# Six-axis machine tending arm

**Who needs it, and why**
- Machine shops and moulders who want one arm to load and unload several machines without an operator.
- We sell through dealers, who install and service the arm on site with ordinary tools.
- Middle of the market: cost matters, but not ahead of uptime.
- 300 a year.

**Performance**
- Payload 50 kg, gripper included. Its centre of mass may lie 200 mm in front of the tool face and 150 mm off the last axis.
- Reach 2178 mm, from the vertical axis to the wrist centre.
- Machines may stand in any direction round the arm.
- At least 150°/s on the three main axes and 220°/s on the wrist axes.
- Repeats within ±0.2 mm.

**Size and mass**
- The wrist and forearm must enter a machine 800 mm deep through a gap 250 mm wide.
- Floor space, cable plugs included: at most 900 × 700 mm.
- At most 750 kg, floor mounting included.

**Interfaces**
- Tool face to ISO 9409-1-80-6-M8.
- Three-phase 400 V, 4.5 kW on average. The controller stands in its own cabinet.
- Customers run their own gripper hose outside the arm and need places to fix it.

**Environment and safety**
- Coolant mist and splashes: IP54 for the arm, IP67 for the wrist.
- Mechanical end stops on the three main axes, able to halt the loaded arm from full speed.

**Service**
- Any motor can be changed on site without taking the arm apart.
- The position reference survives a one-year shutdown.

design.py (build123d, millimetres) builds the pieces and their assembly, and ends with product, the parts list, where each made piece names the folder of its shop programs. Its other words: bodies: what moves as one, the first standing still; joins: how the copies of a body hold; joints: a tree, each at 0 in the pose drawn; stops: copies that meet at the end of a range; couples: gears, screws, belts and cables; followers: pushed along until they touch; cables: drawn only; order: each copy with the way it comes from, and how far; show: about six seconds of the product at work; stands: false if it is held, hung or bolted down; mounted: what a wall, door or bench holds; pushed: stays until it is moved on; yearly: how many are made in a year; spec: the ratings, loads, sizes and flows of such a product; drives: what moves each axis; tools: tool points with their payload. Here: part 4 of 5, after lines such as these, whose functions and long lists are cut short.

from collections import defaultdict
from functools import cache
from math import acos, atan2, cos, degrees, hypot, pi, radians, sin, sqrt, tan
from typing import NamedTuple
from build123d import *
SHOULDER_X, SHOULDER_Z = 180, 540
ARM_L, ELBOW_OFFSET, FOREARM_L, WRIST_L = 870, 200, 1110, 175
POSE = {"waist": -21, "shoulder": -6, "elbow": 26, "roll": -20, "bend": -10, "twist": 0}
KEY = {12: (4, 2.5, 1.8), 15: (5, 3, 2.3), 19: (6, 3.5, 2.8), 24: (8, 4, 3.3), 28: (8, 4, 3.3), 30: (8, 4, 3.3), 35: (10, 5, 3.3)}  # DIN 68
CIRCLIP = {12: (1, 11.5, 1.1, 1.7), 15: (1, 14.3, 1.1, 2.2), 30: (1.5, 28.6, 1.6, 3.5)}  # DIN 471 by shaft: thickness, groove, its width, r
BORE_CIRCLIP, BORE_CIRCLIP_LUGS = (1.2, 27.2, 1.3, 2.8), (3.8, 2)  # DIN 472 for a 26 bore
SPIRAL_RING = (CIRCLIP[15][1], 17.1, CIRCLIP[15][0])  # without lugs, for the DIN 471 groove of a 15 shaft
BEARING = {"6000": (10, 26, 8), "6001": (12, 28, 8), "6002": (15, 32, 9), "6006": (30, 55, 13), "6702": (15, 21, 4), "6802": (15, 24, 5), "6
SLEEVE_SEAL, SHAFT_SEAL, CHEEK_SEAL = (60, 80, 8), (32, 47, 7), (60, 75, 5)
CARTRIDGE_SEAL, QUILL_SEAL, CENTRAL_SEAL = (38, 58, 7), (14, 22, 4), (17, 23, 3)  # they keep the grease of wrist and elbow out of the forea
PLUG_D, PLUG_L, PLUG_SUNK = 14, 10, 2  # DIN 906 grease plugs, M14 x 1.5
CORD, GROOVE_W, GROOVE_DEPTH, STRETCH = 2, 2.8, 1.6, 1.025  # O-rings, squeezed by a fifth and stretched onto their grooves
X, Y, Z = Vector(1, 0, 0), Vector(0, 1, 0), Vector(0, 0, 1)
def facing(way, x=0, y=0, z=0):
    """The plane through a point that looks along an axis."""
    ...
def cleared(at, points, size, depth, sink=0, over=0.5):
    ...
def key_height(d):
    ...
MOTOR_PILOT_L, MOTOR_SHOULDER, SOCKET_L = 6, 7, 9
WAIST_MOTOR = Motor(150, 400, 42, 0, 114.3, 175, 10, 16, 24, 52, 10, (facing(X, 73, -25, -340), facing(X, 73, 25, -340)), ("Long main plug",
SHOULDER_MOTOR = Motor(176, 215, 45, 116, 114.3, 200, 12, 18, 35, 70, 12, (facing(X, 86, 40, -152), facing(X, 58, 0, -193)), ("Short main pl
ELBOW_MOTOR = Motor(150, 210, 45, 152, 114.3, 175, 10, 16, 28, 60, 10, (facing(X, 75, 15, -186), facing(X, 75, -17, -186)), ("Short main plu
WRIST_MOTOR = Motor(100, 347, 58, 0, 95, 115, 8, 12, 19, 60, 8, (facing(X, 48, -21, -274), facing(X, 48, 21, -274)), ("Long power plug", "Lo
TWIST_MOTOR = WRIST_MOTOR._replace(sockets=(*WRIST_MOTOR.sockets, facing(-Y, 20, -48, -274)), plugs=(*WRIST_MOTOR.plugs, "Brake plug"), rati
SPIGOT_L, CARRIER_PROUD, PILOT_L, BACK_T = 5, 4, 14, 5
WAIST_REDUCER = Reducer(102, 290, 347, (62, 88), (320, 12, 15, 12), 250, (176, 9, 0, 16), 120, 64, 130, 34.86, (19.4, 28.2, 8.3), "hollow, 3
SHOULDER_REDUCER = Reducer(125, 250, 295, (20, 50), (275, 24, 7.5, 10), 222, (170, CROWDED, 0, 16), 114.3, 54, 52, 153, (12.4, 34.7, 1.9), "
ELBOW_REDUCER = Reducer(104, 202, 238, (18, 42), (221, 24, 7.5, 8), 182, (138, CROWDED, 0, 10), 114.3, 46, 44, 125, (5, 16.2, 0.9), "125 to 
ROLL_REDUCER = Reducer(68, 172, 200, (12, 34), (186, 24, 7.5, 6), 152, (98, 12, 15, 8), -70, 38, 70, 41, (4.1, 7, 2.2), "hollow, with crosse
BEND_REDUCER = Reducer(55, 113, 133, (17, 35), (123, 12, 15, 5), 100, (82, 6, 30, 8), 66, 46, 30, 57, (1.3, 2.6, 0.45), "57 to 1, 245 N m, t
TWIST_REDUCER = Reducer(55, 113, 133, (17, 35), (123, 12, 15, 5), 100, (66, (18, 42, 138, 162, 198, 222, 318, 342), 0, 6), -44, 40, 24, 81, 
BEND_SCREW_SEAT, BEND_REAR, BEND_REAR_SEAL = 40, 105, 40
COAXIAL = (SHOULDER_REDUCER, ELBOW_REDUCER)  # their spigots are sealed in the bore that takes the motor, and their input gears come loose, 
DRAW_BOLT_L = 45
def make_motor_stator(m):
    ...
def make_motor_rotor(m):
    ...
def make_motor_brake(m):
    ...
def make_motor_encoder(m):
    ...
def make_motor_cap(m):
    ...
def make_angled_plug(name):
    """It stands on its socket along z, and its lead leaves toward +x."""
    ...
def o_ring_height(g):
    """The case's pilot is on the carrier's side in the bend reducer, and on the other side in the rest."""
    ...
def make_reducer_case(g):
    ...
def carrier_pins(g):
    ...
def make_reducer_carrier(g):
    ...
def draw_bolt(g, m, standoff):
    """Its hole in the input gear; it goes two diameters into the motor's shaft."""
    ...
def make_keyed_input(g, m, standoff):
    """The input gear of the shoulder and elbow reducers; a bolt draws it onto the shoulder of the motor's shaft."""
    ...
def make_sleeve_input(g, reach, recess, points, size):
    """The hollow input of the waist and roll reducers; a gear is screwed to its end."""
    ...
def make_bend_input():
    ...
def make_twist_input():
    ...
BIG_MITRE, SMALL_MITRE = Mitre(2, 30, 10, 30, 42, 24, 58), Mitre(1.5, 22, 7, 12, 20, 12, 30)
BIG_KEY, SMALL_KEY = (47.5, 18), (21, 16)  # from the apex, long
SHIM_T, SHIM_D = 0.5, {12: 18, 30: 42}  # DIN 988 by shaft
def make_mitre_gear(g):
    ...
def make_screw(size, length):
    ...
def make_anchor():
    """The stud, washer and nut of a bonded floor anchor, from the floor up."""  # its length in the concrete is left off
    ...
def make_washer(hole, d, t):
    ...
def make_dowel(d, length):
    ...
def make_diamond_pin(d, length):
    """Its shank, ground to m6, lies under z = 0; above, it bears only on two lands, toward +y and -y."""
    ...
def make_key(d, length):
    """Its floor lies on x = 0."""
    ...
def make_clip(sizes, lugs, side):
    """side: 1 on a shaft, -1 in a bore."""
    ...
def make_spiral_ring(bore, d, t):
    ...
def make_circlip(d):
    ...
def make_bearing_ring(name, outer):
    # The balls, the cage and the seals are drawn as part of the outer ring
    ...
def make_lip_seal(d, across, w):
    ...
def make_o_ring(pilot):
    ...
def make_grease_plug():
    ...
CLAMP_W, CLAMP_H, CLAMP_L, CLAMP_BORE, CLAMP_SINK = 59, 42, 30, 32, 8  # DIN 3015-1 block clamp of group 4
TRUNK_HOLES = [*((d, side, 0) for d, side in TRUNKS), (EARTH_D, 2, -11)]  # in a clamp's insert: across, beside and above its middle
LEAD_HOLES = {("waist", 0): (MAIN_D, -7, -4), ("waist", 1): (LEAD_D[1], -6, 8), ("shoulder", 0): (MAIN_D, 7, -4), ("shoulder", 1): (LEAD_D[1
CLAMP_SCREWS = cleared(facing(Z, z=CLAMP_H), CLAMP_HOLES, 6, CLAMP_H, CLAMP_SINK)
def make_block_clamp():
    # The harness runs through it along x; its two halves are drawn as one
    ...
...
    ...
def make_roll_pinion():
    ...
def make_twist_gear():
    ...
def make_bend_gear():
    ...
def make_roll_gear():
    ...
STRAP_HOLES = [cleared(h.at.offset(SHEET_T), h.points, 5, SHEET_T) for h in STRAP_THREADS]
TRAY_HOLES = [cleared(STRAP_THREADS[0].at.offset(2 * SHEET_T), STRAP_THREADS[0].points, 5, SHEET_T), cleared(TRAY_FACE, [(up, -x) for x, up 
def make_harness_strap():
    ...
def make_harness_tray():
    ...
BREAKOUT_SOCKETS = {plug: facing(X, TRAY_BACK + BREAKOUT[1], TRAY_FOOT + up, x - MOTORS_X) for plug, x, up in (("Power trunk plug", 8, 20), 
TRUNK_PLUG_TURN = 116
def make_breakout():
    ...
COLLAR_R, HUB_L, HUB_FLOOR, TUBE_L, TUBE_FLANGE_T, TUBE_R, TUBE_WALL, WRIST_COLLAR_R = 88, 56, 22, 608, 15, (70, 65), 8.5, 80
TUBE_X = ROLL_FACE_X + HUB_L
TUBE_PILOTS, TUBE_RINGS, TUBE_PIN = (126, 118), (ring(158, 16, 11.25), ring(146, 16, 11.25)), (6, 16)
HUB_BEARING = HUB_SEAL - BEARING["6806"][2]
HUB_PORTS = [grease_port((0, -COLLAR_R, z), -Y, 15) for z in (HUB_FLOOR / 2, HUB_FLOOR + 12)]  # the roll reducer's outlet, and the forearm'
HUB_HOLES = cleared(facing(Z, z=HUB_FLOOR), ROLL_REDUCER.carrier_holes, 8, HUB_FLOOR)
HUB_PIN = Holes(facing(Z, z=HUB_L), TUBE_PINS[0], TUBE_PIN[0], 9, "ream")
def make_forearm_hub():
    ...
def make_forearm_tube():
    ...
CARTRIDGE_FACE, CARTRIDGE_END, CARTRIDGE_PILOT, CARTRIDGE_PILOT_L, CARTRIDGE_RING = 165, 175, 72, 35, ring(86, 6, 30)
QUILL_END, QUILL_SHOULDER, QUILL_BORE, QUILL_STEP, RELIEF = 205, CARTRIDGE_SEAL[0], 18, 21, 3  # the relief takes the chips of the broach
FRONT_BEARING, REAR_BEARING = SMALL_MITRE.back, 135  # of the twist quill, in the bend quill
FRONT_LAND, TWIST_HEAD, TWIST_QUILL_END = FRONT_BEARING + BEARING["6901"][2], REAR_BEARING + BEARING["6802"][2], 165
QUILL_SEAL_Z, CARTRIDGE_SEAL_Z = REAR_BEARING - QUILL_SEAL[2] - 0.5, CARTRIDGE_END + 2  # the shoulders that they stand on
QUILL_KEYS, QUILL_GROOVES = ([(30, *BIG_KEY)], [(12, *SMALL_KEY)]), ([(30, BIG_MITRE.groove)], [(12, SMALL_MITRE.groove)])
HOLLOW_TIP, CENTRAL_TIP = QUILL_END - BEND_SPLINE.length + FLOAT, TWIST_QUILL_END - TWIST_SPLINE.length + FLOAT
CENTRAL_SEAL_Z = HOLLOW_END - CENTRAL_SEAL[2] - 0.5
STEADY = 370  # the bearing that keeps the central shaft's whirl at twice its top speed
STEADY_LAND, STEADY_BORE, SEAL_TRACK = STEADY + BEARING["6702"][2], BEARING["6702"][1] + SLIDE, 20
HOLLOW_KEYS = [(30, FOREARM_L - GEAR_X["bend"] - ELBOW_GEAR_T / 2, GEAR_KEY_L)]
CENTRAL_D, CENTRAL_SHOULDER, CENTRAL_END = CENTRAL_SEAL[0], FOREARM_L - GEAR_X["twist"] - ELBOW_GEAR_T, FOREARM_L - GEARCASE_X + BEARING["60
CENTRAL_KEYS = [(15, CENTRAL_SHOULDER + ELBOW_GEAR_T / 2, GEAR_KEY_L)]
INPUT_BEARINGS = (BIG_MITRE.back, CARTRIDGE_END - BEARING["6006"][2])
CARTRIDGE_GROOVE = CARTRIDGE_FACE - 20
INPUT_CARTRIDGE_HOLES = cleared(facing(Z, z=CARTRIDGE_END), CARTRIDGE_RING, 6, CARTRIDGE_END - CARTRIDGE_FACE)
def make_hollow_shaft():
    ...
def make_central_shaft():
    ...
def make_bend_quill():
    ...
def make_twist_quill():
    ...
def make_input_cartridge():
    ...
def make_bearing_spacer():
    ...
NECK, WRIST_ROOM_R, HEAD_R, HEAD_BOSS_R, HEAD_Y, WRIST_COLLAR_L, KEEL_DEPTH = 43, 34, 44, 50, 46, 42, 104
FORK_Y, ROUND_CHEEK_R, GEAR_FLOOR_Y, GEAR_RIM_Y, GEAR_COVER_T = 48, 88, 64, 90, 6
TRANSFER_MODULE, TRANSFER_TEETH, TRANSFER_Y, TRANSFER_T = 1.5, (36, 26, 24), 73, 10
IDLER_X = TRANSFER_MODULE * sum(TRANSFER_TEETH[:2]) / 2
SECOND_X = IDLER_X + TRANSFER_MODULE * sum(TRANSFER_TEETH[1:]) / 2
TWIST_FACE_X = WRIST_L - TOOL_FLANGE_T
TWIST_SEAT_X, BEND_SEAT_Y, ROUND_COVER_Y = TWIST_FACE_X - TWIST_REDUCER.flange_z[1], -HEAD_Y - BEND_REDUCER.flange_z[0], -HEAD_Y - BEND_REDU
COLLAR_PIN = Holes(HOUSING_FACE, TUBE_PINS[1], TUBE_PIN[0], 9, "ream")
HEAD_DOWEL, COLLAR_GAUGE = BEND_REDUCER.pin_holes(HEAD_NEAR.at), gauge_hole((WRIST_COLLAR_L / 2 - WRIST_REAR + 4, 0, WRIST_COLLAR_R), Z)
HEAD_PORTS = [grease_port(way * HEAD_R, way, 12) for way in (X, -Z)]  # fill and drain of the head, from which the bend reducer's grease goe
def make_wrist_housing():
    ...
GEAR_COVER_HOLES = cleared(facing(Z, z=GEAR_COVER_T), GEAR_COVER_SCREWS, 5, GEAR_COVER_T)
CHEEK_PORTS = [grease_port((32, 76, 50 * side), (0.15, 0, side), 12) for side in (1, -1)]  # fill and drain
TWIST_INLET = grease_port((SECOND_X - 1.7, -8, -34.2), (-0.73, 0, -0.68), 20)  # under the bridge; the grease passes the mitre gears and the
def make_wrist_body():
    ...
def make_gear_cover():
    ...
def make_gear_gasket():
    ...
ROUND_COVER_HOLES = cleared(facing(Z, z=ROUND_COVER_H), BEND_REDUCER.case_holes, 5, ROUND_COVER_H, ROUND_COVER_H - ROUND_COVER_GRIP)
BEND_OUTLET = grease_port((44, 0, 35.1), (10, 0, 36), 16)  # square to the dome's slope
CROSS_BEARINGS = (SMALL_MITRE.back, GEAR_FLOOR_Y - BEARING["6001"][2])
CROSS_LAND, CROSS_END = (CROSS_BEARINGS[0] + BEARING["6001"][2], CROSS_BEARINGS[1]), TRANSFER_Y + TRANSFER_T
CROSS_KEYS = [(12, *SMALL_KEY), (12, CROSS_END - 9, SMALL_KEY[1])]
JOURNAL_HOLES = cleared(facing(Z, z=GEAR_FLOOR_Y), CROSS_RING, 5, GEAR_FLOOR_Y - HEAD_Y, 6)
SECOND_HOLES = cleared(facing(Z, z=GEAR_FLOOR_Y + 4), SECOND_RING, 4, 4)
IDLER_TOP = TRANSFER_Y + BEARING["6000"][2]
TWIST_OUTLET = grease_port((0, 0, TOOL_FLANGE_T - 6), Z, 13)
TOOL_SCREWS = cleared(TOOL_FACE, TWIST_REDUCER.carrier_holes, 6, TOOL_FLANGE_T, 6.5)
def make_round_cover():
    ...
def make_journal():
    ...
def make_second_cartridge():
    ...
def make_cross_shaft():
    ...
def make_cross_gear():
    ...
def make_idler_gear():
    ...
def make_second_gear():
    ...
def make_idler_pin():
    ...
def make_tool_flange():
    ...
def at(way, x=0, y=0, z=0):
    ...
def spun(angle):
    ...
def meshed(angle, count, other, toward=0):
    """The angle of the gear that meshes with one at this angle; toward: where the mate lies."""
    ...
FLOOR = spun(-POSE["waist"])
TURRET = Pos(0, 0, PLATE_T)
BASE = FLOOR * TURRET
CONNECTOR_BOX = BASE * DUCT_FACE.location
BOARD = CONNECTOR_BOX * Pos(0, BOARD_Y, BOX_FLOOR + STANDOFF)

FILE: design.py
EARTH = CONNECTOR_BOX * Pos(0, EARTH_Y, BOX_FLOOR + EARTH_WASHER[2]) * spun(180)
BRACKET = TURRET * BRACKET_PAD.location
ARM = TURRET * Pos(SHOULDER_X, 0, SHOULDER_Z) * Rot(0, POSE["shoulder"], 0)
ELBOW = ARM * Pos(0, 0, ARM_L) * Rot(0, POSE["elbow"], 0)
GEARBOX = ELBOW * at(X, MOTORS_X, 0, ELBOW_OFFSET)
POST_PLACE = ELBOW * STOP_SEAT.location * Pos(POST_AT[0], -POST_AT[1], STOP_PLATE_T) * spun(-degrees(atan2(POST_AT[1], POST_AT[0])))
FOREARM = ELBOW * Pos(0, 0, ELBOW_OFFSET) * Rot(POSE["roll"], 0, 0)
HOUSING = FOREARM * Pos(FOREARM_L, 0, 0)
WRIST = HOUSING * Rot(0, POSE["bend"], 0)
FLANGE = WRIST * Rot(POSE["twist"], 0, 0) * at(X, TWIST_FACE_X)

MOTORS = {  # piece, sizes, body, place, the way the leads point
    "waist": ("Waist motor", WAIST_MOTOR, "turret", TURRET * PEDESTAL.location * spun(-90) * Rot(180, 0, 0), 90),
    "shoulder": ("Shoulder motor", SHOULDER_MOTOR, "turret", TURRET * at(Y, SHOULDER_X, CUP_FLOOR_Y, SHOULDER_Z) * spun(180), 180),
    "elbow": ("Elbow motor", ELBOW_MOTOR, "elbow", ELBOW * at(Y, y=ELBOW_MOTOR_Y), 90),
    "twist": ("Twist motor", TWIST_MOTOR, "elbow", GEARBOX * Pos(*MOTOR_AT["twist"]) * spun(180), 90),
    "bend": ("Wrist motor", WRIST_MOTOR, "elbow", GEARBOX * Pos(*MOTOR_AT["bend"]) * spun(180), 90),
    "roll": ("Wrist motor", WRIST_MOTOR, "elbow", GEARBOX * Pos(*MOTOR_AT["roll"]), 90)}
REDUCERS = {"Waist": WAIST_REDUCER, "Shoulder": SHOULDER_REDUCER, "Elbow": ELBOW_REDUCER, "Roll": ROLL_REDUCER, "Bend": BEND_REDUCER, "Twist": TWIST_REDUCER}
WAIST_SLEEVE = (WAIST_GEAR_Z - DECK - WAIST_REDUCER.length, WAIST_RECESS, WAIST_RING, 8)
ROLL_SLEEVE = (ROLL_FACE_X - ROLL_REDUCER.length - GEAR_X["roll"] - ELBOW_GEAR_T, ROLL_RECESS, ROLL_RING, 5)
WAIST_INPUT = TURRET * Pos(0, 0, DECK)
WAIST_ROTOR = TURRET * Pos(*WAIST_MOTOR_AT, PEDESTAL_TOP) * spun(meshed(0, *WAIST_TEETH[::-1], WAIST_MOTOR_ANGLE)) * Rot(180, 0, 0)
WRIST_ROTORS = {axis: GEARBOX * Pos(y, z) * spun(meshed(POSE["roll"], *ELBOW_TEETH[axis][::-1], degrees(atan2(z, y)))) for axis, (y, z) in MOTOR_AT.items()}
SHAFTS = HOUSING * at(-X)
BEND_INPUT = HOUSING * at(-Y) * spun(180 / BIG_MITRE.count)
CROSS_TURN = 180 / SMALL_MITRE.count
IDLER_TURN = meshed(CROSS_TURN - POSE["bend"], *TRANSFER_TEETH[:2])
SECOND_TURN = meshed(IDLER_TURN, *TRANSFER_TEETH[1:])
CROSS, IDLER, SECOND = HOUSING * at(Y) * spun(CROSS_TURN), WRIST * at(Y, IDLER_X) * spun(IDLER_TURN), WRIST * at(Y, SECOND_X) * spun(SECOND_TURN)
TWIST_INPUT = WRIST * at(X, SECOND_X) * spun(CROSS_TURN - SECOND_TURN)
TRUNK_PLUGS = {plug: GEARBOX * socket.location * spun(TRUNK_PLUG_TURN) for plug, socket in BREAKOUT_SOCKETS.items()}
CLAMPS = {  # of the trunks, from the waist up: body, place, and the turn of the insert
    "turret": ("turret", TURRET * TURRET_CLAMP.location, 180), "bracket": ("turret", BRACKET * BRACKET_CLAMP.location, 90),
    **{name: ("arm", ARM * COVER_FACE.location * seat.offset(RISER_H).location, -90) for name, seat in zip(("low", "high"), COVER_CLAMPS)},
    "post": ("elbow", POST_PLACE * Pos(0, 0, POST_L), -90), "elbow": ("elbow", ELBOW * ELBOW_CLAMP.location, 180)}
BONDS = {"turret": BRACKET * Pos(*TURRET_EARTH, EARTH_WASHER[2]) * spun(180), "arm": ARM * ARM_EARTH.offset(EARTH_WASHER[2]).location * spun(90)}

SLIDER = BASE * Pos(0, 0, SLOT_FLOOR) * spun(STOP_ANGLE)
END_WASHERS, IDLER_WASHER = {8: (8.4, 23, 4), 10: (10.5, 28, 4)}, (6.4, 12, 1.6)

# ---------------------------------------------------------------- steps of assembly
# Screws are of class 12.9 and set with thread-locking compound, which also seals the threads that run through a wall; the battery cover's have seals instead, and the earth screw a lock washer.
# "press" on a bearing ring, a keyed gear or a key is a light seat with retaining compound: shoulders, keys and circlips carry the load
PLACES, BODIES, JOINS = defaultdict(list), defaultdict(list), []


def lift(place, height):
    return place * Pos(0, 0, height)


def heading(place, way=Z):
    return list((place * Pos(way)).position - place.position)


def note(piece, body, places, joined=None, how="press"):
    """Gives copies of a piece their places and their body, and returns their names."""
    places = places if isinstance(places, list) else [places]
    names = [f"{piece}-{len(PLACES[piece]) + k + 1}" for k in range(len(places))]
    PLACES[piece] += places
    BODIES[body] += names
    JOINS.extend([name, joined, how] for name in names if joined)
    return names


def step(names, place, travel, way=Z):
    """They come along an axis of the place; from behind it, if the travel is negative."""
    return [{"put": names, "from": heading(place, way if travel > 0 else -way), "travel": abs(travel)}]


def put(piece, body, places, travel, joined=None, how="press", way=Z):
    names = note(piece, body, places, joined, how)
    return step(names, PLACES[piece][-1], travel, way)


def group(name, steps, place, travel, way=Z):
    return [{"group": name, "steps": steps}, *step([f"@{name}"], place, travel, way)]


def screws(size, length, body, frame, holes, height=0):
    """A screw in each hole of a pattern, with its head at a height above the hole's seat."""
    return put(f"Screw M{size}x{length}", body, [frame * place for place in holes.places(height - holes.sink[1])], length + 5)


def collar_screws(size, length, frame, seat, points, body="forearm"):
    """Each is brought in from the side, along the forearm's tube or under the turret."""
    places = [frame * seat.location * Pos(x, y) for x, y in points]
    names = note(f"Screw M{size}x{length}", body, places)
    return [{"put": [name], "path": [heading(place, Z * (length + 5)), heading(place, Vector(x, y) / 2)]} for name, place, (x, y) in zip(names, places, points)]


def dowels(size, body, frame, holes, joined):
    """A pilot, or a round dowel in the first of two holes, places the piece. A diamond pin, its lands across the line from there, only turns it."""
    *first, last = holes.points
    way = Vector(last) - Vector(first[0] if first else (0, 0))
    steps = put("Dowel {}x{}".format(*size), body, frame * holes.places(-size[1] / 2)[0], size[1], joined) if first else []
    return steps + put("Diamond pin {}x{}".format(*size), body, frame * holes.places()[-1] * spun(degrees(atan2(way.Y, way.X))), size[1], joined)


def grease_plugs(body, frame, ports):
    return [one for port in ports for one in put("Grease plug", body, frame * port.places(-PLUG_SUNK)[0], 20)]


def bearing(name, place, travel, housing, shaft):
    """housing and shaft: the body, and the copy that the ring is pressed to; None where it floats."""
    rings = [copy for part, (body, seat) in (("outer", housing), ("inner", shaft)) for copy in note(f"Bearing {name} {part} ring", body, place, seat)]
    return step(rings, place, travel)


def key(d, middle, length, body, frame, shaft, along=0):
    """along: how far it first comes along the shaft, where something stands over its seat."""
    names = note(f"Key {KEY[d][0]}x{key_height(d)}x{length}", body, frame * Pos(d / 2 - KEY[d][1], 0, middle), shaft)
    return [{"put": names, "path": [heading(frame, X * (KEY[d][1] + 0.3)), heading(frame, Z * along)]}] if along else step(names, frame, 15, X)


def circlip(d, body, place, travel, shaft):
    return put(f"Circlip {d}", body, place, travel, shaft, "snap")


def mitre_gear(g, body, frame, shaft):
    """It comes from the apex onto its shim, and a circlip holds it."""
    return put(f"{'Big' if g is BIG_MITRE else 'Small'} mitre gear", body, frame, -g.back, shaft) + circlip(g.bore, body, lift(frame, g.front - CIRCLIP[g.bore][0]), -5, shaft)


def shim(g, body, frame):
    return put(f"Shim {g.bore}", body, lift(frame, g.back - SHIM_T), -g.back)


def insert_place(place, turn=0):
    return lift(place, CLAMP_H / 2) * Rot(turn, 0, 0)


def block_clamp(body, place, length, insert="Trunk insert", turn=0):
    """The one without an insert waits for the hose of a tool."""
    steps = put("Block clamp", body, place, 30)
    if insert:
        steps = group(f"clamp {len(PLACES['Block clamp'])}", steps + put(insert, body, insert_place(place, turn), CLAMP_L + 5, steps[0]["put"][0], way=X), place, 30)
    return steps + screws(6, length, body, place, CLAMP_SCREWS)


def trunk_clamp(name, length):
    body, place, turn = CLAMPS[name]
    return block_clamp(body, place, length, turn=turn)


def earth_screw(body, place, travel):
    return put("Lock washer", body, lift(place, -EARTH_WASHER[2]), travel) + put("Earth terminal", body, place, travel) + put("Screw M5x8", body, lift(place, TERMINAL_T), travel)


def o_ring(d, body, place, height, travel):
    return put(f"O-ring {d:g}", body, lift(place, height), travel)


def motor_copy(axis, part):
    return f"{MOTORS[axis][0]} {part}-{2 if axis == 'roll' else 1}"


def motor(axis, rotor, screw_l, *fittings):
    """The motor is built up on the bench with what its shaft carries, then screwed on."""
    name, m, body, place, _ = MOTORS[axis]
    unit = [copy for part in ("stator", "brake", "encoder", "cap") for copy in note(f"{name} {part}", body, place)] + note(f"{name} rotor", f"{axis} rotor", rotor)
    bench = step(unit, place, 10) + o_ring(m.pilot, body, place, MOTOR_PILOT_L / 2, m.shaft_l + 5) + [one for fitting in fittings for one in fitting]
    return group(f"{axis} motor", bench, place, -190 if axis in ("shoulder", "elbow") else -100) + screws(m.screw, screw_l, body, place, cleared(facing(-Z, z=-m.flange_t), m.holes, m.screw, m.flange_t))


def fitted_pinion(axis, piece, gear, rotor, screw_l):
    size, end, body = MOTORS[axis][1].end_screw, max(p[1] for p in gear.section()), f"{axis} rotor"
    return put(piece, body, rotor, 70) + put(f"End washer M{size}", body, lift(rotor, end), 10) + put(f"Screw M{size}x{screw_l}", body, lift(rotor, end + END_WASHERS[size][2]), screw_l + 5)


def fitted_input(name, standoff):
    """The reducer's input gear, bolted to the motor's shaft."""
    _, m, _, rotor, _ = MOTORS[name.lower()]
    body, place = f"{name.lower()} rotor", lift(rotor, standoff)
    hole = draw_bolt(REDUCERS[name], m, standoff)
    return put(f"{name} reducer input", body, place, m.shaft_l + 5) + put(f"Screw M{m.end_screw}x{DRAW_BOLT_L}", body, place * hole.places(-hole.sink[1])[0], hole.sink[1] + DRAW_BOLT_L + 5)


def plug_places(axis):
    _, m, _, place, turn = MOTORS[axis]
    return [place * socket.location * spun(turn) for socket in m.sockets]


def plugs(axis):
    _, m, body, _, _ = MOTORS[axis]
    return [one for plug, place in zip(m.plugs, plug_places(axis)) for one in put(plug, body, place, 10)]


def reducer(name, case, carrier, shaft=None):
    """case, carrier and shaft: the body and the place of each part."""
    g = REDUCERS[name]
    unit = [copy for part, where in (("case", case), ("carrier", carrier), ("input", shaft)) if where for copy in note(f"{name} reducer {part}", *where)]
    seal = o_ring_height(g)
    steps = step(unit, case[1], 10) + o_ring(g.body, *case, seal, -seal - 30 if g is BEND_REDUCER else g.length + 60 - seal)
    if g in COAXIAL:  # its dowel already stands in the casting
        return steps + o_ring(g.spigot, *carrier, -SPIGOT_L / 2, -30)
    if g is BEND_REDUCER:  # so does this one's
        return steps
    return steps + dowels(g.dowel, *carrier, carrier_pins(g), f"{name} reducer carrier-1")


def case_screws(g, length, body, place):
    return screws(g.case_ring[3], length, body, place, cleared(facing(-Z, z=g.flange_z[0]), g.case_holes, g.case_ring[3], 0))


def waist_steps():
    unit = reducer("Waist", ("turret", WAIST_INPUT), ("base", lift(BASE, DECK)), ("waist input", WAIST_INPUT))
    gear = lift(TURRET, WAIST_GEAR_Z)
    wheel = put("Centre gear", "waist input", gear, 10) + bearing("6816", lift(TURRET, WAIST_BEARING_Z), 20, ("turret", None), ("waist input", "Centre gear-1"))
    unit += group("centre gear", wheel, gear, 20) + screws(8, 25, "waist input", gear, CENTRE_GEAR.holes[0])
    turret = put("Turret", "turret", TURRET, 10) + dowels(SHOULDER_REDUCER.dowel, "turret", TURRET, CUP_DOWELS, "Turret-1")
    turret += put("Sleeve seal", "turret", TURRET * at(-Z, z=WAIST_SEAL_Z + SLEEVE_SEAL[2]), 100, "Turret-1")
    turret += group("waist reducer", unit, TURRET, -100) + case_screws(WAIST_REDUCER, 45, "turret", WAIST_INPUT)
    sleeve = lift(BASE, DECK - SPIGOT_L)
    body = put("Base", "base", BASE, 10) + put("Stop slider", "stop slider", SLIDER, 70) + put("Crush tube", "base", [BASE * seat.location for seat in CRUSH_SEATS], 70)
    body += [one for seat in CRUSH_SEATS for one in screws(5, 20, "base", BASE * seat.location, CRUSH_THREAD, SLOT_FLOOR - SHELF_LOW)]
    body += o_ring(INLET_RING, "base", BASE * DECK_WAY.places()[0], -GROOVE_DEPTH / 2, 10) + group("turret", turret, TURRET, 130) + screws(16, 55, "base", BASE, DECK_HOLES)
    sealed = put("Cable sleeve", "base", sleeve, 10) + o_ring(WAIST_REDUCER.bore, "base", sleeve, SLEEVE_GROOVE, SLEEVE_L) + put("Sleeve liner", "base", lift(sleeve, SLEEVE_L), LINER_L + 5, "Cable sleeve-1")
    body += group("cable sleeve", sealed, sleeve, -200) + screws(5, 16, "base", sleeve, SLEEVE_HOLES)
    steps = put("Floor plate", "base", FLOOR, 10) + put("Floor anchor", "base", [FLOOR * place for place in PLATE_ANCHORS.places()], 40)
    steps += dowels(FOOT_DOWEL, "base", FLOOR, PLATE_DOWELS, "Floor plate-1")
    steps += group("base and turret", body, BASE, 40) + collar_screws(20, 55, BASE, FOOT_HOLES.at.offset(-FOOT_HOLES.sink[1]), FOOT_BOLTS, "base")
    steps += grease_plugs("base", BASE, [*BASE_PORTS, WAIST_INLET]) + grease_plugs("turret", TURRET, TURRET_PORTS) + trunk_clamp("turret", 45) + block_clamp("turret", TURRET * LEAD_CLAMP.location, 45, "Lead insert")
    for end, b in BUFFERS.items():
        seat = TURRET * BUFFER_SEATS[end].location
        foot = note(f"{end} buffer foot", "turret", seat)
        steps += step(foot + note(f"{end} buffer pad", "turret", seat, foot[0], "glue"), seat, 20)
        steps += put(f"Screw M{b.screw}x{b.screw_l}", "turret", [seat * place for place in b.holes.places()], b.height + b.screw_l)
    steps += earth_screw("turret", BONDS["turret"], 15)
    steps += put("Harness bracket", "turret", BRACKET, 10) + screws(8, 16, "turret", BRACKET, BRACKET_HOLES) + trunk_clamp("bracket", 40)
    return steps + motor("waist", WAIST_ROTOR, 30, fitted_pinion("waist", "Waist pinion", WAIST_PINION, WAIST_ROTOR, 25)) + plugs("waist")


def box_steps():
    box, battery = CONNECTOR_BOX, CONNECTOR_BOX * BATTERY_FACE.location
    lid, socket = lift(box, BOX_L + GASKET_SET), battery * Pos(0, BATTERY_SOCKET_Y)
    steps = put("Connector box", "base", box, 20) + screws(6, 20, "base", box, BOX_HOLES) + put("Cable entry", "base", box * Pos(0, ENTRY_Y), 120, "Connector box-1")
    steps += earth_screw("base", EARTH, 110) + put("Battery socket", "base", socket, 15)
    steps += put("Standoff", "base", [box * place for place in BOARD_THREADS.places()], 120)
    steps += put("Backup board", "base", BOARD, 110) + screws(3, 6, "base", box, BOARD_THREADS, STANDOFF + BOARD_T)
    steps += put("Plate gasket", "base", lift(box, BOX_L), 20) + put("Connector plate", "base", lid, 20) + screws(5, 20, "base", lid, LID_HOLES)
    steps += step([copy for kind, (x, y, _, _) in INLETS.items() for part in ("inlet", "hood") for copy in note(f"{kind} {part}", "base", box * Pos(x, y, INLET_Z))], lid, 40) + screws(4, 8, "base", lid, INLET_THREADS, 4)
    steps += put("Battery pack", "base", battery * Pos(0, BATTERY_Y), 20) + put("Battery plug", "base", socket, 15) + put("Battery gasket", "base", battery, 30)
    steps += put("Battery cover", "base", lift(battery, GASKET_SET), 30) + put("Screw seal", "base", [box * place for place in BATTERY_THREADS.places(GASKET_SET + BATTERY_GRIP)], 50)
    steps += screws(4, 10, "base", box, BATTERY_THREADS, 2 * GASKET_SET + BATTERY_GRIP)
    return steps + put("Rating plate", "base", box * LABEL_FACE.location, 10, "Connector box-1", "glue")


def arm_steps():
    shoulder, elbow, cover = ARM * at(Y, y=CUP_BACK_Y), ARM * at(Y, 0, ELBOW_FACE_Y, ARM_L), ARM * COVER_FACE.location
    shoulder_rotor, elbow_rotor = MOTORS["shoulder"][3], MOTORS["elbow"][3]
    arm = put("Lower arm", "arm", ARM, 10)
    unit = reducer("Shoulder", ("arm", shoulder), ("turret", TURRET * at(Y, SHOULDER_X, CUP_BACK_Y, SHOULDER_Z)))
    arm += group("shoulder reducer", unit, shoulder, -240) + case_screws(SHOULDER_REDUCER, 45, "arm", shoulder)
    unit = reducer("Elbow", ("arm", elbow), ("elbow", ELBOW * at(Y, y=ELBOW_FACE_Y)))
    arm += group("elbow reducer", unit, elbow, -120) + case_screws(ELBOW_REDUCER, 40, "arm", elbow)
    arm += put("Arm cover", "arm", cover, 10) + screws(6, 16, "arm", cover, COVER_HOLES) + earth_screw("arm", BONDS["arm"], 15)
    arm += put("Clamp riser", "arm", [cover * seat.location for seat in COVER_CLAMPS], 10) + trunk_clamp("low", 80) + trunk_clamp("high", 80)
    spool = ARM * SPOOL_THREAD.at.location
    arm += put("Harness spool", "arm", spool, 10) + put("Spool sleeve", "arm", spool, SPOOL_L + 5) + put("Washer M12", "arm", lift(spool, SPOOL_GRIP), SPOOL_L)
    arm += screws(12, 30, "arm", ARM, SPOOL_THREAD, SPOOL_GRIP + SPOOL_WASHER[2])
    arm += grease_plugs("arm", ARM, ARM_PORTS) + block_clamp("arm", ARM * HOSE_PAD.location, 45, None)
    steps = group("lower arm", arm, shoulder, 150) + screws(16, 50, "turret", TURRET, CUP_HOLES) + motor("shoulder", shoulder_rotor, 35, fitted_input("Shoulder", CUP_BACK_Y - CUP_FLOOR_Y)) + plugs("shoulder")
    housing = put("Elbow housing", "elbow", ELBOW, 10) + dowels(ELBOW_REDUCER.dowel, "elbow", ELBOW, CHEEK_DOWELS, "Elbow housing-1")
    steps += group("elbow housing", housing, ELBOW, -40, Y) + screws(10, 45, "elbow", ELBOW, CHEEK_HOLES) + motor("elbow", elbow_rotor, 35, fitted_input("Elbow", ELBOW_FACE_Y - ELBOW_MOTOR_Y))
    seat = ELBOW * STOP_SEAT.location
    post = put("Stop post", "elbow", POST_PLACE, 10) + put("Post sleeve", "elbow", POST_PLACE, -POST_L) + put("Stop plate", "elbow", seat, -10) + screws(20, 45, "elbow", seat, POST_SCREW_HOLE)
    steps += group("elbow stop", post, ELBOW, 120, X) + screws(12, 25, "elbow", seat, STOP_PLATE_HOLES) + trunk_clamp("post", 45) + trunk_clamp("elbow", 45)
    return steps + grease_plugs("elbow", ELBOW, ELBOW_PORTS)


def forearm_steps():
    case, carrier = GEARBOX * at(-Z, z=ROLL_FACE_X - MOTORS_X), FOREARM * at(-X, ROLL_FACE_X)
    gear, hub, tube = (FOREARM * at(X, x) for x in (GEAR_X["roll"], ROLL_FACE_X, TUBE_X))
    steps = bearing("6814", FOREARM * at(X, ROLL_BEARING_X), 60, ("elbow", "Elbow housing-1"), ("roll input", "Roll reducer input-1"))
    steps += group("roll reducer", reducer("Roll", ("elbow", case), ("forearm", carrier), ("roll input", carrier)), case, -90) + case_screws(ROLL_REDUCER, 35, "elbow", case)
    steps += put("Roll gear", "roll input", gear, -70) + screws(5, 16, "roll input", gear, ELBOW_GEARS["roll"].holes[0])
    steps += put("Forearm hub", "forearm", hub, 20) + screws(8, 35, "forearm", hub, HUB_HOLES) + grease_plugs("forearm", hub, HUB_PORTS)
    hollow, central = ("bend shaft", "Hollow shaft-1"), ("twist shaft", "Central shaft-1")
    steps += bearing("6806", lift(hub, HUB_BEARING), 60, ("forearm", "Forearm hub-1"), hollow)
    steps += put("Shaft seal", "forearm", hub * at(-Z, z=HUB_FLOOR - 0.5), -60, "Forearm hub-1") + dowels(TUBE_PIN, "forearm", hub, HUB_PIN, "Forearm hub-1")
    inner = put("Central shaft", "twist shaft", SHAFTS, 10) + bearing("6702", lift(SHAFTS, STEADY), CENTRAL_TIP - STEADY_LAND - 5, ("bend shaft", None), central)
    inner += put("Spiral ring", "twist shaft", lift(SHAFTS, STEADY - SPIRAL_RING[2]), CENTRAL_TIP - STEADY - 5, central[1], "snap")
    steps += put("Hollow shaft", "bend shaft", SHAFTS, -220) + group("central shaft", inner, SHAFTS, -CENTRAL_END) + gearcase_steps()
    steps += put("Forearm tube", "forearm", tube, TUBE_L + 70) + collar_screws(8, 30, tube, facing(Z, z=TUBE_FLANGE_T), TUBE_RINGS[0])
    return steps + group("wrist", wrist_steps(), tube, 70) + collar_screws(6, 25, tube, facing(-Z, z=TUBE_L - TUBE_FLANGE_T), TUBE_RINGS[1])


def cross_shaft(body, frame, cartridge, place, carrier, copy):
    """A cartridge with its shaft, two bearings and mitre gear."""
    shaft, seat = f"Cross shaft-{copy}", (carrier, f"{cartridge}-1")
    steps = put(cartridge, carrier, place, 10) + bearing("6001", lift(place, CROSS_BEARINGS[0]), -15, seat, (body, shaft)) + put("Cross shaft", body, frame, 60)
    steps += bearing("6001", lift(place, CROSS_BEARINGS[1]), 35, seat, (body, shaft)) + shim(SMALL_MITRE, body, frame) + key(*CROSS_KEYS[0], body, frame, shaft) + key(*CROSS_KEYS[1], body, frame, shaft, 25)
    return steps + mitre_gear(SMALL_MITRE, body, frame, shaft)

def wrist_steps():
    outer, inner, cartridge = ("bend shaft", "Bend quill-1"), ("twist shaft", "Twist quill-1"), ("forearm", "Input cartridge-1")
    quills = put("Bend quill", "bend shaft", SHAFTS, 10) + bearing("6006", lift(SHAFTS, INPUT_BEARINGS[1]), -160, cartridge, outer) + put("Bearing spacer", "bend shaft", SHAFTS, -150)
    quills += put("Input cartridge", "forearm", SHAFTS, -160) + o_ring(CARTRIDGE_PILOT, "forearm", SHAFTS, CARTRIDGE_GROOVE, -130)
    quills += bearing("6006", lift(SHAFTS, INPUT_BEARINGS[0]), -60, cartridge, outer) + shim(BIG_MITRE, "bend shaft", SHAFTS)
    quills += key(*QUILL_KEYS[0][0], "bend shaft", SHAFTS, outer[1]) + mitre_gear(BIG_MITRE, "bend shaft", SHAFTS, outer[1])
    quills += put("Cartridge seal", "forearm", SHAFTS * at(-Z, z=CARTRIDGE_SEAL_Z + CARTRIDGE_SEAL[2]), -40, cartridge[1])
    quills += put("Quill seal", "bend shaft", SHAFTS * at(-Z, z=QUILL_SEAL_Z + QUILL_SEAL[2]), -80, outer[1])
    core = put("Twist quill", "twist shaft", SHAFTS, 10) + bearing("6802", lift(SHAFTS, REAR_BEARING), -TWIST_HEAD, outer, inner)
    quills += group("twist quill", core, SHAFTS, QUILL_END) + bearing("6901", lift(SHAFTS, FRONT_BEARING), -30, outer, inner) + shim(SMALL_MITRE, "twist shaft", SHAFTS)
    quills += key(*QUILL_KEYS[1][0], "twist shaft", SHAFTS, inner[1], -25) + mitre_gear(SMALL_MITRE, "twist shaft", SHAFTS, inner[1])
    steps = put("Wrist housing", "forearm", HOUSING, 10) + group("quills", quills, SHAFTS, 200) + screws(6, 20, "forearm", SHAFTS, INPUT_CARTRIDGE_HOLES)
    steps += dowels(TUBE_PIN, "forearm", HOUSING, COLLAR_PIN, "Wrist housing-1") + grease_plugs("forearm", HOUSING, HEAD_PORTS)
    steps += group("wrist body", put("Wrist body", "wrist", WRIST, 10) + grease_plugs("wrist", WRIST, [*CHEEK_PORTS, TWIST_INLET]), WRIST, 160, X)
    steps += dowels(BEND_REDUCER.dowel, "forearm", HOUSING, HEAD_DOWEL, "Wrist housing-1")

    case, carrier, cover = WRIST * at(-Y, y=-HEAD_Y), HOUSING * at(-Y, y=-HEAD_Y), WRIST * at(-Y, y=ROUND_COVER_Y)
    unit = reducer("Bend", ("wrist", case), ("forearm", carrier), ("bend input", lift(BEND_INPUT, HEAD_Y)))
    unit += shim(BIG_MITRE, "bend input", BEND_INPUT) + key(BIG_MITRE.bore, *BIG_KEY, "bend input", BEND_INPUT, "Bend reducer input-1", -40) + mitre_gear(BIG_MITRE, "bend input", BEND_INPUT, "Bend reducer input-1")
    steps += group("bend reducer", unit, case, 80) + screws(8, 50, "forearm", carrier, cleared(facing(Z, z=BEND_SCREW_SEAT), BEND_REDUCER.carrier_holes, 8, 0))
    steps += o_ring(BEND_REAR, "wrist", case, BEND_REAR_SEAL, 25) + put("Round cover", "wrist", cover, 30) + screws(5, 40, "wrist", cover, ROUND_COVER_HOLES) + grease_plugs("wrist", cover, [BEND_OUTLET])

    journal, cheek, second, idler = HOUSING * at(Y), WRIST * at(Y), WRIST * at(Y, SECOND_X), WRIST * at(Y, IDLER_X)
    steps += put("Cheek seal", "wrist", lift(cheek, FORK_Y), 50, "Wrist body-1")
    steps += group("journal", cross_shaft("cross shaft", CROSS, "Journal", journal, "forearm", 1), journal, 90) + screws(5, 20, "forearm", journal, JOURNAL_HOLES)
    steps += bearing("6812", lift(cheek, GEAR_FLOOR_Y - BEARING["6812"][2]), 45, ("wrist", "Wrist body-1"), ("forearm", "Journal-1"))
    steps += group("second cartridge", cross_shaft("second shaft", SECOND, "Second cartridge", second, "wrist", 2), second, 90) + screws(4, 12, "wrist", second, SECOND_HOLES)
    for piece, body, frame, shaft in (("Cross gear", "cross shaft", CROSS, "Cross shaft-1"), ("Second gear", "second shaft", SECOND, "Cross shaft-2")):
        steps += put(piece, body, frame, 30, shaft) + circlip(12, body, lift(frame, CROSS_END), 10, shaft)
    wheel = put("Idler gear", "idler", IDLER, 10) + bearing("6000", lift(idler, TRANSFER_Y), -15, ("idler", "Idler gear-1"), ("wrist", "Idler pin-1"))
    wheel += put("Bore circlip", "idler", lift(IDLER, TRANSFER_Y - BORE_CIRCLIP[0]), -10, "Idler gear-1", "snap")
    steps += put("Idler pin", "wrist", idler, 35) + group("idler", wheel, idler, 25) + put("Washer M6", "wrist", lift(idler, IDLER_TOP), 15)
    steps += put("Screw M6x35", "wrist", lift(idler, IDLER_TOP + IDLER_WASHER[2]), 40)
    cover = lift(cheek, GEAR_RIM_Y + GASKET_SET)
    steps += put("Gear gasket", "wrist", lift(cheek, GEAR_RIM_Y), 10) + put("Gear cover", "wrist", cover, 10) + screws(5, 16, "wrist", cover, GEAR_COVER_HOLES)

    case = WRIST * at(-X, TWIST_FACE_X)
    unit = reducer("Twist", ("wrist", case), ("flange", FLANGE * at(-Z)), ("twist input", TWIST_INPUT * at(-Z, z=TWIST_FACE_X - SECOND_X)))
    unit += shim(SMALL_MITRE, "twist input", TWIST_INPUT) + key(SMALL_MITRE.bore, *SMALL_KEY, "twist input", TWIST_INPUT, "Twist reducer input-1", -25) + mitre_gear(SMALL_MITRE, "twist input", TWIST_INPUT, "Twist reducer input-1")
    steps += group("twist reducer", unit, case, -50) + case_screws(TWIST_REDUCER, 30, "wrist", case)
    return steps + put("Tool flange", "flange", FLANGE, 15) + screws(6, 20, "flange", FLANGE, TOOL_SCREWS) + grease_plugs("flange", FLANGE, [TWIST_OUTLET])


def gearcase_steps():
    hollow, central, gears = "Hollow shaft-1", "Central shaft-1", {axis: FOREARM * at(X, x) for axis, x in GEAR_X.items()}
    steps = put("Central seal", "bend shaft", lift(SHAFTS, CENTRAL_SEAL_Z), 40, hollow) + bearing("6806", gears["roll"], -60, ("roll input", None), ("bend shaft", hollow))
    steps += circlip(30, "bend shaft", lift(gears["bend"], ELBOW_GEAR_T), -50, hollow) + key(*HOLLOW_KEYS[0], "bend shaft", SHAFTS, hollow)
    steps += put("Bend gear", "bend shaft", gears["bend"], -50, hollow) + circlip(30, "bend shaft", lift(gears["bend"], -CIRCLIP[30][0]), -35, hollow)
    steps += key(*CENTRAL_KEYS[0], "twist shaft", SHAFTS, central) + put("Twist gear", "twist shaft", gears["twist"], -30, central) + circlip(15, "twist shaft", lift(gears["twist"], -CIRCLIP[15][0]), -15, central)
    steps += bearing("6002", lift(GEARBOX, MOTOR_PLATE_T - BEARING["6002"][2]), -15, ("elbow", None), ("twist shaft", central))
    plate = put("Motor plate", "elbow", GEARBOX, 10) + dowels(PLATE_PIN, "elbow", GEARBOX, MOTOR_PLATE_PINS, "Motor plate-1")
    steps += group("motor plate", plate, GEARBOX, -30) + screws(8, 35, "elbow", GEARBOX, MOTOR_PLATE_HOLES)
    for axis, rotor in WRIST_ROTORS.items():
        steps += motor(axis, rotor, 25, fitted_pinion(axis, f"{axis.title()} pinion", PINIONS[axis], rotor, 45 if axis == "roll" else 30))
    tray = put("Harness tray", "elbow", GEARBOX, 10) + put("Breakout", "elbow", GEARBOX, 10, way=X) + screws(5, 12, "elbow", GEARBOX, TRAY_HOLES[1])
    steps += put("Harness strap", "elbow", GEARBOX, 20, way=Vector(-0.6, 0.8, 0)) + screws(5, 12, "elbow", GEARBOX, STRAP_HOLES[1])
    steps += group("harness tray", tray, GEARBOX, 40, Y) + screws(5, 16, "elbow", GEARBOX, TRAY_HOLES[0])
    return steps + [one for axis in (*MOTOR_AT, "elbow") for one in plugs(axis)] + [one for plug, place in TRUNK_PLUGS.items() for one in put(plug, "elbow", place, 10)]


ORDER = waist_steps() + box_steps() + arm_steps() + forearm_steps()
SEALED_FACES = [("Connector box", "Base"), ("Motor plate", "Elbow housing"), ("Forearm hub", "Roll reducer carrier"), ("Forearm tube", "Forearm hub"), ("Wrist housing", "Forearm tube"),
                ("Bend reducer carrier", "Wrist housing"), ("Journal", "Wrist housing"), ("Tool flange", "Twist reducer carrier")]
JOINS += [[f"{one}-1", f"{other}-1", "glue"] for one, other in SEALED_FACES]  # a liquid gasket between screwed faces, which seals and holds nothing


def copies(piece, shape):
    return [shape.moved(place) for place in PLACES[piece]]


def screw_copies(size, length):
    return copies(f"Screw M{size}x{length}", make_screw(size, length))


if __name__ == "__main__":
    assembly = Compound(children=[
        *copies("Floor plate", make_floor_plate()),  # Floor plate
        *copies("Base", make_base()),  # Base
        *copies("Connector box", make_connector_box()),  # Connector box
        *copies("Connector plate", make_connector_plate()),  # Connector plate
        *copies("Backup board", make_backup_board()),  # Backup board
        *copies("Battery cover", make_battery_cover()),  # Battery cover
        *copies("Battery gasket", make_battery_gasket()),  # Battery gasket
        *copies("Plate gasket", make_plate_gasket()),  # Plate gasket
        *copies("Gear gasket", make_gear_gasket()),  # Gear gasket
        *copies("Rating plate", make_rating_plate()),  # Rating plate
        *copies("Cable sleeve", make_cable_sleeve()),  # Cable sleeve
        *copies("Turret", make_turret()),  # Turret
        *copies("Centre gear", make_centre_gear()),  # Centre gear
        *copies("Waist pinion", make_waist_pinion()),  # Waist pinion
        *copies("Lower arm", make_lower_arm()),  # Lower arm
        *copies("Arm cover", make_arm_cover()),  # Arm cover
        *copies("Elbow housing", make_elbow_housing()),  # Elbow housing
        *copies("Motor plate", make_motor_plate()),  # Motor plate
        *copies("Twist pinion", make_twist_pinion()),  # Twist pinion
        *copies("Bend pinion", make_bend_pinion()),  # Bend pinion
        *copies("Roll pinion", make_roll_pinion()),  # Roll pinion
        *copies("Twist gear", make_twist_gear()),  # Twist gear
        *copies("Bend gear", make_bend_gear()),  # Bend gear
        *copies("Roll gear", make_roll_gear()),  # Roll gear
        *copies("Harness strap", make_harness_strap()),  # Harness strap
        *copies("Harness tray", make_harness_tray()),  # Harness tray
        *copies("Forearm hub", make_forearm_hub()),  # Forearm hub
        *copies("Forearm tube", make_forearm_tube()),  # Forearm tube
        *copies("Hollow shaft", make_hollow_shaft()),  # Hollow shaft
        *copies("Central shaft", make_central_shaft()),  # Central shaft
        *copies("Input cartridge", make_input_cartridge()),  # Input cartridge
        *copies("Bearing spacer", make_bearing_spacer()),  # Bearing spacer
        *copies("Wrist housing", make_wrist_housing()),  # Wrist housing
        *copies("Wrist body", make_wrist_body()),  # Wrist body
        *copies("Round cover", make_round_cover()),  # Round cover
        *copies("Gear cover", make_gear_cover()),  # Gear cover
        *copies("Journal", make_journal()),  # Journal
        *copies("Second cartridge", make_second_cartridge()),  # Second cartridge
        *copies("Cross shaft", make_cross_shaft()),  # Cross shaft
        *copies("Cross gear", make_cross_gear()),  # Cross gear
        *copies("Idler gear", make_idler_gear()),  # Idler gear
        *copies("Second gear", make_second_gear()),  # Second gear
        *copies("Idler pin", make_idler_pin()),  # Idler pin
        *copies("Tool flange", make_tool_flange()),  # Tool flange
        *copies("Bend quill", make_bend_quill()),  # Bend quill
        *copies("Twist quill", make_twist_quill()),  # Twist quill
        *copies("Sleeve liner", make_sleeve_liner()),  # Sleeve liner
        *copies("Harness bracket", make_harness_bracket()),  # Harness bracket
        *copies("Harness spool", make_harness_spool()),  # Harness spool
        *copies("Clamp riser", make_clamp_riser()),  # Clamp riser
        *copies("Stop plate", make_stop_plate()),  # Stop plate
        *copies("Stop post", make_stop_post()),  # Stop post
        *copies("Stop slider", make_stop_slider()),  # Stop slider
        *copies("Crush tube", make_crush_tube()),  # Crush tube
        *copies("Waist motor stator", make_motor_stator(WAIST_MOTOR)),  # Waist motor stator
        *copies("Waist motor rotor", make_motor_rotor(WAIST_MOTOR)),  # Waist motor rotor
        *copies("Waist motor brake", make_motor_brake(WAIST_MOTOR)),  # Waist motor brake
        *copies("Waist motor encoder", make_motor_encoder(WAIST_MOTOR)),  # Waist motor encoder
        *copies("Waist motor cap", make_motor_cap(WAIST_MOTOR)),  # Waist motor cap
        *copies("Shoulder motor stator", make_motor_stator(SHOULDER_MOTOR)),  # Shoulder motor stator
        *copies("Shoulder motor rotor", make_motor_rotor(SHOULDER_MOTOR)),  # Shoulder motor rotor
        *copies("Shoulder motor brake", make_motor_brake(SHOULDER_MOTOR)),  # Shoulder motor brake
        *copies("Shoulder motor encoder", make_motor_encoder(SHOULDER_MOTOR)),  # Shoulder motor encoder
        *copies("Shoulder motor cap", make_motor_cap(SHOULDER_MOTOR)),  # Shoulder motor cap
        *copies("Elbow motor stator", make_motor_stator(ELBOW_MOTOR)),  # Elbow motor stator
        *copies("Elbow motor rotor", make_motor_rotor(ELBOW_MOTOR)),  # Elbow motor rotor
        *copies("Elbow motor brake", make_motor_brake(ELBOW_MOTOR)),  # Elbow motor brake
        *copies("Elbow motor encoder", make_motor_encoder(ELBOW_MOTOR)),  # Elbow motor encoder
        *copies("Elbow motor cap", make_motor_cap(ELBOW_MOTOR)),  # Elbow motor cap
        *copies("Wrist motor stator", make_motor_stator(WRIST_MOTOR)),  # Wrist motor stator
        *copies("Wrist motor rotor", make_motor_rotor(WRIST_MOTOR)),  # Wrist motor rotor
        *copies("Wrist motor brake", make_motor_brake(WRIST_MOTOR)),  # Wrist motor brake
        *copies("Wrist motor encoder", make_motor_encoder(WRIST_MOTOR)),  # Wrist motor encoder
        *copies("Wrist motor cap", make_motor_cap(WRIST_MOTOR)),  # Wrist motor cap
        *copies("Twist motor stator", make_motor_stator(TWIST_MOTOR)),  # Twist motor stator
        *copies("Twist motor rotor", make_motor_rotor(TWIST_MOTOR)),  # Twist motor rotor
        *copies("Twist motor brake", make_motor_brake(TWIST_MOTOR)),  # Twist motor brake
        *copies("Twist motor encoder", make_motor_encoder(TWIST_MOTOR)),  # Twist motor encoder
        *copies("Twist motor cap", make_motor_cap(TWIST_MOTOR)),  # Twist motor cap
        *copies("Waist reducer case", make_reducer_case(WAIST_REDUCER)),  # Waist reducer case
        *copies("Waist reducer carrier", make_reducer_carrier(WAIST_REDUCER)),  # Waist reducer carrier
        *copies("Waist reducer input", make_sleeve_input(WAIST_REDUCER, *WAIST_SLEEVE)),  # Waist reducer input
        *copies("Shoulder reducer case", make_reducer_case(SHOULDER_REDUCER)),  # Shoulder reducer case
        *copies("Shoulder reducer carrier", make_reducer_carrier(SHOULDER_REDUCER)),  # Shoulder reducer carrier
        *copies("Shoulder reducer input", make_keyed_input(SHOULDER_REDUCER, SHOULDER_MOTOR, CUP_BACK_Y - CUP_FLOOR_Y)),  # Shoulder reducer input
        *copies("Elbow reducer case", make_reducer_case(ELBOW_REDUCER)),  # Elbow reducer case
        *copies("Elbow reducer carrier", make_reducer_carrier(ELBOW_REDUCER)),  # Elbow reducer carrier
        *copies("Elbow reducer input", make_keyed_input(ELBOW_REDUCER, ELBOW_MOTOR, ELBOW_FACE_Y - ELBOW_MOTOR_Y)),  # Elbow reducer input
        *copies("Roll reducer case", make_reducer_case(ROLL_REDUCER)),  # Roll reducer case
        *copies("Roll reducer carrier", make_reducer_carrier(ROLL_REDUCER)),  # Roll reducer carrier
        *copies("Roll reducer input", make_sleeve_input(ROLL_REDUCER, *ROLL_SLEEVE)),  # Roll reducer input
        *copies("Bend reducer case", make_reducer_case(BEND_REDUCER)),  # Bend reducer case
        *copies("Bend reducer carrier", make_reducer_carrier(BEND_REDUCER)),  # Bend reducer carrier
        *copies("Bend reducer input", make_bend_input()),  # Bend reducer input
        *copies("Twist reducer case", make_reducer_case(TWIST_REDUCER)),  # Twist reducer case
        *copies("Twist reducer carrier", make_reducer_carrier(TWIST_REDUCER)),  # Twist reducer carrier
        *copies("Twist reducer input", make_twist_input()),  # Twist reducer input
        *copies("Big mitre gear", make_mitre_gear(BIG_MITRE)),  # Big mitre gear
        *copies("Small mitre gear", make_mitre_gear(SMALL_MITRE)),  # Small mitre gear
        *copies("Long main plug", make_angled_plug("Long main plug")),  # Long main plug
        *copies("Short main plug", make_angled_plug("Short main plug")),  # Short main plug
        *copies("Long power plug", make_angled_plug("Long power plug")),  # Long power plug
        *copies("Brake plug", make_angled_plug("Brake plug")),  # Brake plug
        *copies("Long encoder plug", make_angled_plug("Long encoder plug")),  # Long encoder plug
        *copies("Short encoder plug", make_angled_plug("Short encoder plug")),  # Short encoder plug
        *copies("Power trunk plug", make_angled_plug("Power trunk plug")),  # Power trunk plug
        *copies("Signal trunk plug", make_angled_plug("Signal trunk plug")),  # Signal trunk plug
        *copies("Power inlet", make_inlet("Power")),  # Power inlet
        *copies("Power hood", make_hood("Power")),  # Power hood
        *copies("Signal inlet", make_inlet("Signal")),  # Signal inlet
        *copies("Signal hood", make_hood("Signal")),  # Signal hood
        *copies("Breakout", make_breakout()),  # Breakout
        *copies("Battery pack", make_battery_pack()),  # Battery pack
        *copies("Battery socket", make_battery_socket()),  # Battery socket
        *copies("Battery plug", make_battery_plug()),  # Battery plug
        *copies("Standoff", make_standoff()),  # Standoff
        *copies("Block clamp", make_block_clamp()),  # Block clamp
        *copies("Trunk insert", make_clamp_insert(TRUNK_HOLES)),  # Trunk insert
        *copies("Lead insert", make_clamp_insert(LEAD_HOLES.values())),  # Lead insert
        *copies("Rear buffer foot", make_buffer_foot(BUFFERS["Rear"])),  # Rear buffer foot
        *copies("Rear buffer pad", make_buffer_pad(BUFFERS["Rear"])),  # Rear buffer pad
        *copies("Front buffer foot", make_buffer_foot(BUFFERS["Front"])),  # Front buffer foot
        *copies("Front buffer pad", make_buffer_pad(BUFFERS["Front"])),  # Front buffer pad
        *copies("Post sleeve", make_washer(*POST_SLEEVE)),  # Post sleeve
        *copies("Cable entry", make_cable_entry()),  # Cable entry
        *copies("Earth terminal", make_earth_terminal()),  # Earth terminal
        *copies("Screw seal", make_washer(*SCREW_SEAL)),  # Screw seal
        *copies("Lock washer", make_washer(*EARTH_WASHER)),  # Lock washer
        *copies("Floor anchor", make_anchor()),  # Floor anchor
        *copies("Grease plug", make_grease_plug()),  # Grease plug
        *copies("Sleeve seal", make_lip_seal(*SLEEVE_SEAL)),  # Sleeve seal
        *copies("Shaft seal", make_lip_seal(*SHAFT_SEAL)),  # Shaft seal
        *copies("Cheek seal", make_lip_seal(*CHEEK_SEAL)),  # Cheek seal
        *copies("Cartridge seal", make_lip_seal(*CARTRIDGE_SEAL)),  # Cartridge seal
        *copies("Quill seal", make_lip_seal(*QUILL_SEAL)),  # Quill seal
        *copies("Central seal", make_lip_seal(*CENTRAL_SEAL)),  # Central seal
        *copies("End washer M8", make_washer(*END_WASHERS[8])),  # End washer M8
        *copies("End washer M10", make_washer(*END_WASHERS[10])),  # End washer M10
        *copies("Washer M6", make_washer(*IDLER_WASHER)),  # Washer M6
        *copies("Washer M12", make_washer(*SPOOL_WASHER)),  # Washer M12
        *copies("Spool sleeve", make_washer(*SPOOL_SLEEVE)),  # Spool sleeve
        *copies("Shim 12", make_washer(12.1, SHIM_D[12], SHIM_T)),  # Shim 12
        *copies("Shim 30", make_washer(30.1, SHIM_D[30], SHIM_T)),  # Shim 30
        *copies("Bearing 6000 inner ring", make_bearing_ring("6000", False)),  # Bearing 6000 inner ring
        *copies("Bearing 6000 outer ring", make_bearing_ring("6000", True)),  # Bearing 6000 outer ring
        *copies("Bearing 6001 inner ring", make_bearing_ring("6001", False)),  # Bearing 6001 inner ring
        *copies("Bearing 6001 outer ring", make_bearing_ring("6001", True)),  # Bearing 6001 outer ring
        *copies("Bearing 6002 inner ring", make_bearing_ring("6002", False)),  # Bearing 6002 inner ring
        *copies("Bearing 6002 outer ring", make_bearing_ring("6002", True)),  # Bearing 6002 outer ring
        *copies("Bearing 6006 inner ring", make_bearing_ring("6006", False)),  # Bearing 6006 inner ring
        *copies("Bearing 6006 outer ring", make_bearing_ring("6006", True)),  # Bearing 6006 outer ring
        *copies("Bearing 6702 inner ring", make_bearing_ring("6702", False)),  # Bearing 6702 inner ring
        *copies("Bearing 6702 outer ring", make_bearing_ring("6702", True)),  # Bearing 6702 outer ring
        *copies("Bearing 6802 inner ring", make_bearing_ring("6802", False)),  # Bearing 6802 inner ring
        *copies("Bearing 6802 outer ring", make_bearing_ring("6802", True)),  # Bearing 6802 outer ring
        *copies("Bearing 6806 inner ring", make_bearing_ring("6806", False)),  # Bearing 6806 inner ring
        *copies("Bearing 6806 outer ring", make_bearing_ring("6806", True)),  # Bearing 6806 outer ring
        *copies("Bearing 6812 inner ring", make_bearing_ring("6812", False)),  # Bearing 6812 inner ring
        *copies("Bearing 6812 outer ring", make_bearing_ring("6812", True)),  # Bearing 6812 outer ring
        *copies("Bearing 6814 inner ring", make_bearing_ring("6814", False)),  # Bearing 6814 inner ring
        *copies("Bearing 6814 outer ring", make_bearing_ring("6814", True)),  # Bearing 6814 outer ring
        *copies("Bearing 6816 inner ring", make_bearing_ring("6816", False)),  # Bearing 6816 inner ring
        *copies("Bearing 6816 outer ring", make_bearing_ring("6816", True)),  # Bearing 6816 outer ring
        *copies("Bearing 6901 inner ring", make_bearing_ring("6901", False)),  # Bearing 6901 inner ring
        *copies("Bearing 6901 outer ring", make_bearing_ring("6901", True)),  # Bearing 6901 outer ring
        *copies("Circlip 12", make_circlip(12)),  # Circlip 12
        *copies("Circlip 15", make_circlip(15)),  # Circlip 15
        *copies("Circlip 30", make_circlip(30)),  # Circlip 30
        *copies("Bore circlip", make_clip(BORE_CIRCLIP, BORE_CIRCLIP_LUGS, -1)),  # Bore circlip
        *copies("Spiral ring", make_spiral_ring(*SPIRAL_RING)),  # Spiral ring
        *copies("Dowel 8x20", make_dowel(8, 20)),  # Dowel 8x20
        *copies("Dowel 12x40", make_dowel(12, 40)),  # Dowel 12x40
        *copies("Diamond pin 5x12", make_diamond_pin(5, 12)),  # Diamond pin 5x12
        *copies("Diamond pin 6x16", make_diamond_pin(6, 16)),  # Diamond pin 6x16
        *copies("Diamond pin 8x20", make_diamond_pin(8, 20)),  # Diamond pin 8x20
        *copies("Diamond pin 10x24", make_diamond_pin(10, 24)),  # Diamond pin 10x24
        *copies("Diamond pin 12x24", make_diamond_pin(12, 24)),  # Diamond pin 12x24
        *copies("Diamond pin 12x40", make_diamond_pin(12, 40)),  # Diamond pin 12x40
        *copies("Key 4x4x16", make_key(12, 16)),  # Key 4x4x16
        *copies("Key 5x5x12", make_key(15, 12)),  # Key 5x5x12
        *copies("Key 8x7x12", make_key(30, 12)),  # Key 8x7x12
        *copies("Key 8x7x18", make_key(30, 18)),  # Key 8x7x18
        *copies("O-ring 13", make_o_ring(13)),  # O-ring 13
        *copies("O-ring 64", make_o_ring(64)),  # O-ring 64
        *copies("O-ring 72", make_o_ring(72)),  # O-ring 72
        *copies("O-ring 95", make_o_ring(95)),  # O-ring 95
        *copies("O-ring 105", make_o_ring(105)),  # O-ring 105
        *copies("O-ring 113", make_o_ring(113)),  # O-ring 113
        *copies("O-ring 114.3", make_o_ring(114.3)),  # O-ring 114.3
        *copies("O-ring 172", make_o_ring(172)),  # O-ring 172
        *copies("O-ring 202", make_o_ring(202)),  # O-ring 202
        *copies("O-ring 250", make_o_ring(250)),  # O-ring 250
        *copies("O-ring 290", make_o_ring(290)),  # O-ring 290
        *screw_copies(3, 6),  # Screw M3x6
        *screw_copies(4, 8),  # Screw M4x8
        *screw_copies(4, 10),  # Screw M4x10
        *screw_copies(4, 12),  # Screw M4x12
        *screw_copies(5, 8),  # Screw M5x8
        *screw_copies(5, 12),  # Screw M5x12
        *screw_copies(5, 16),  # Screw M5x16
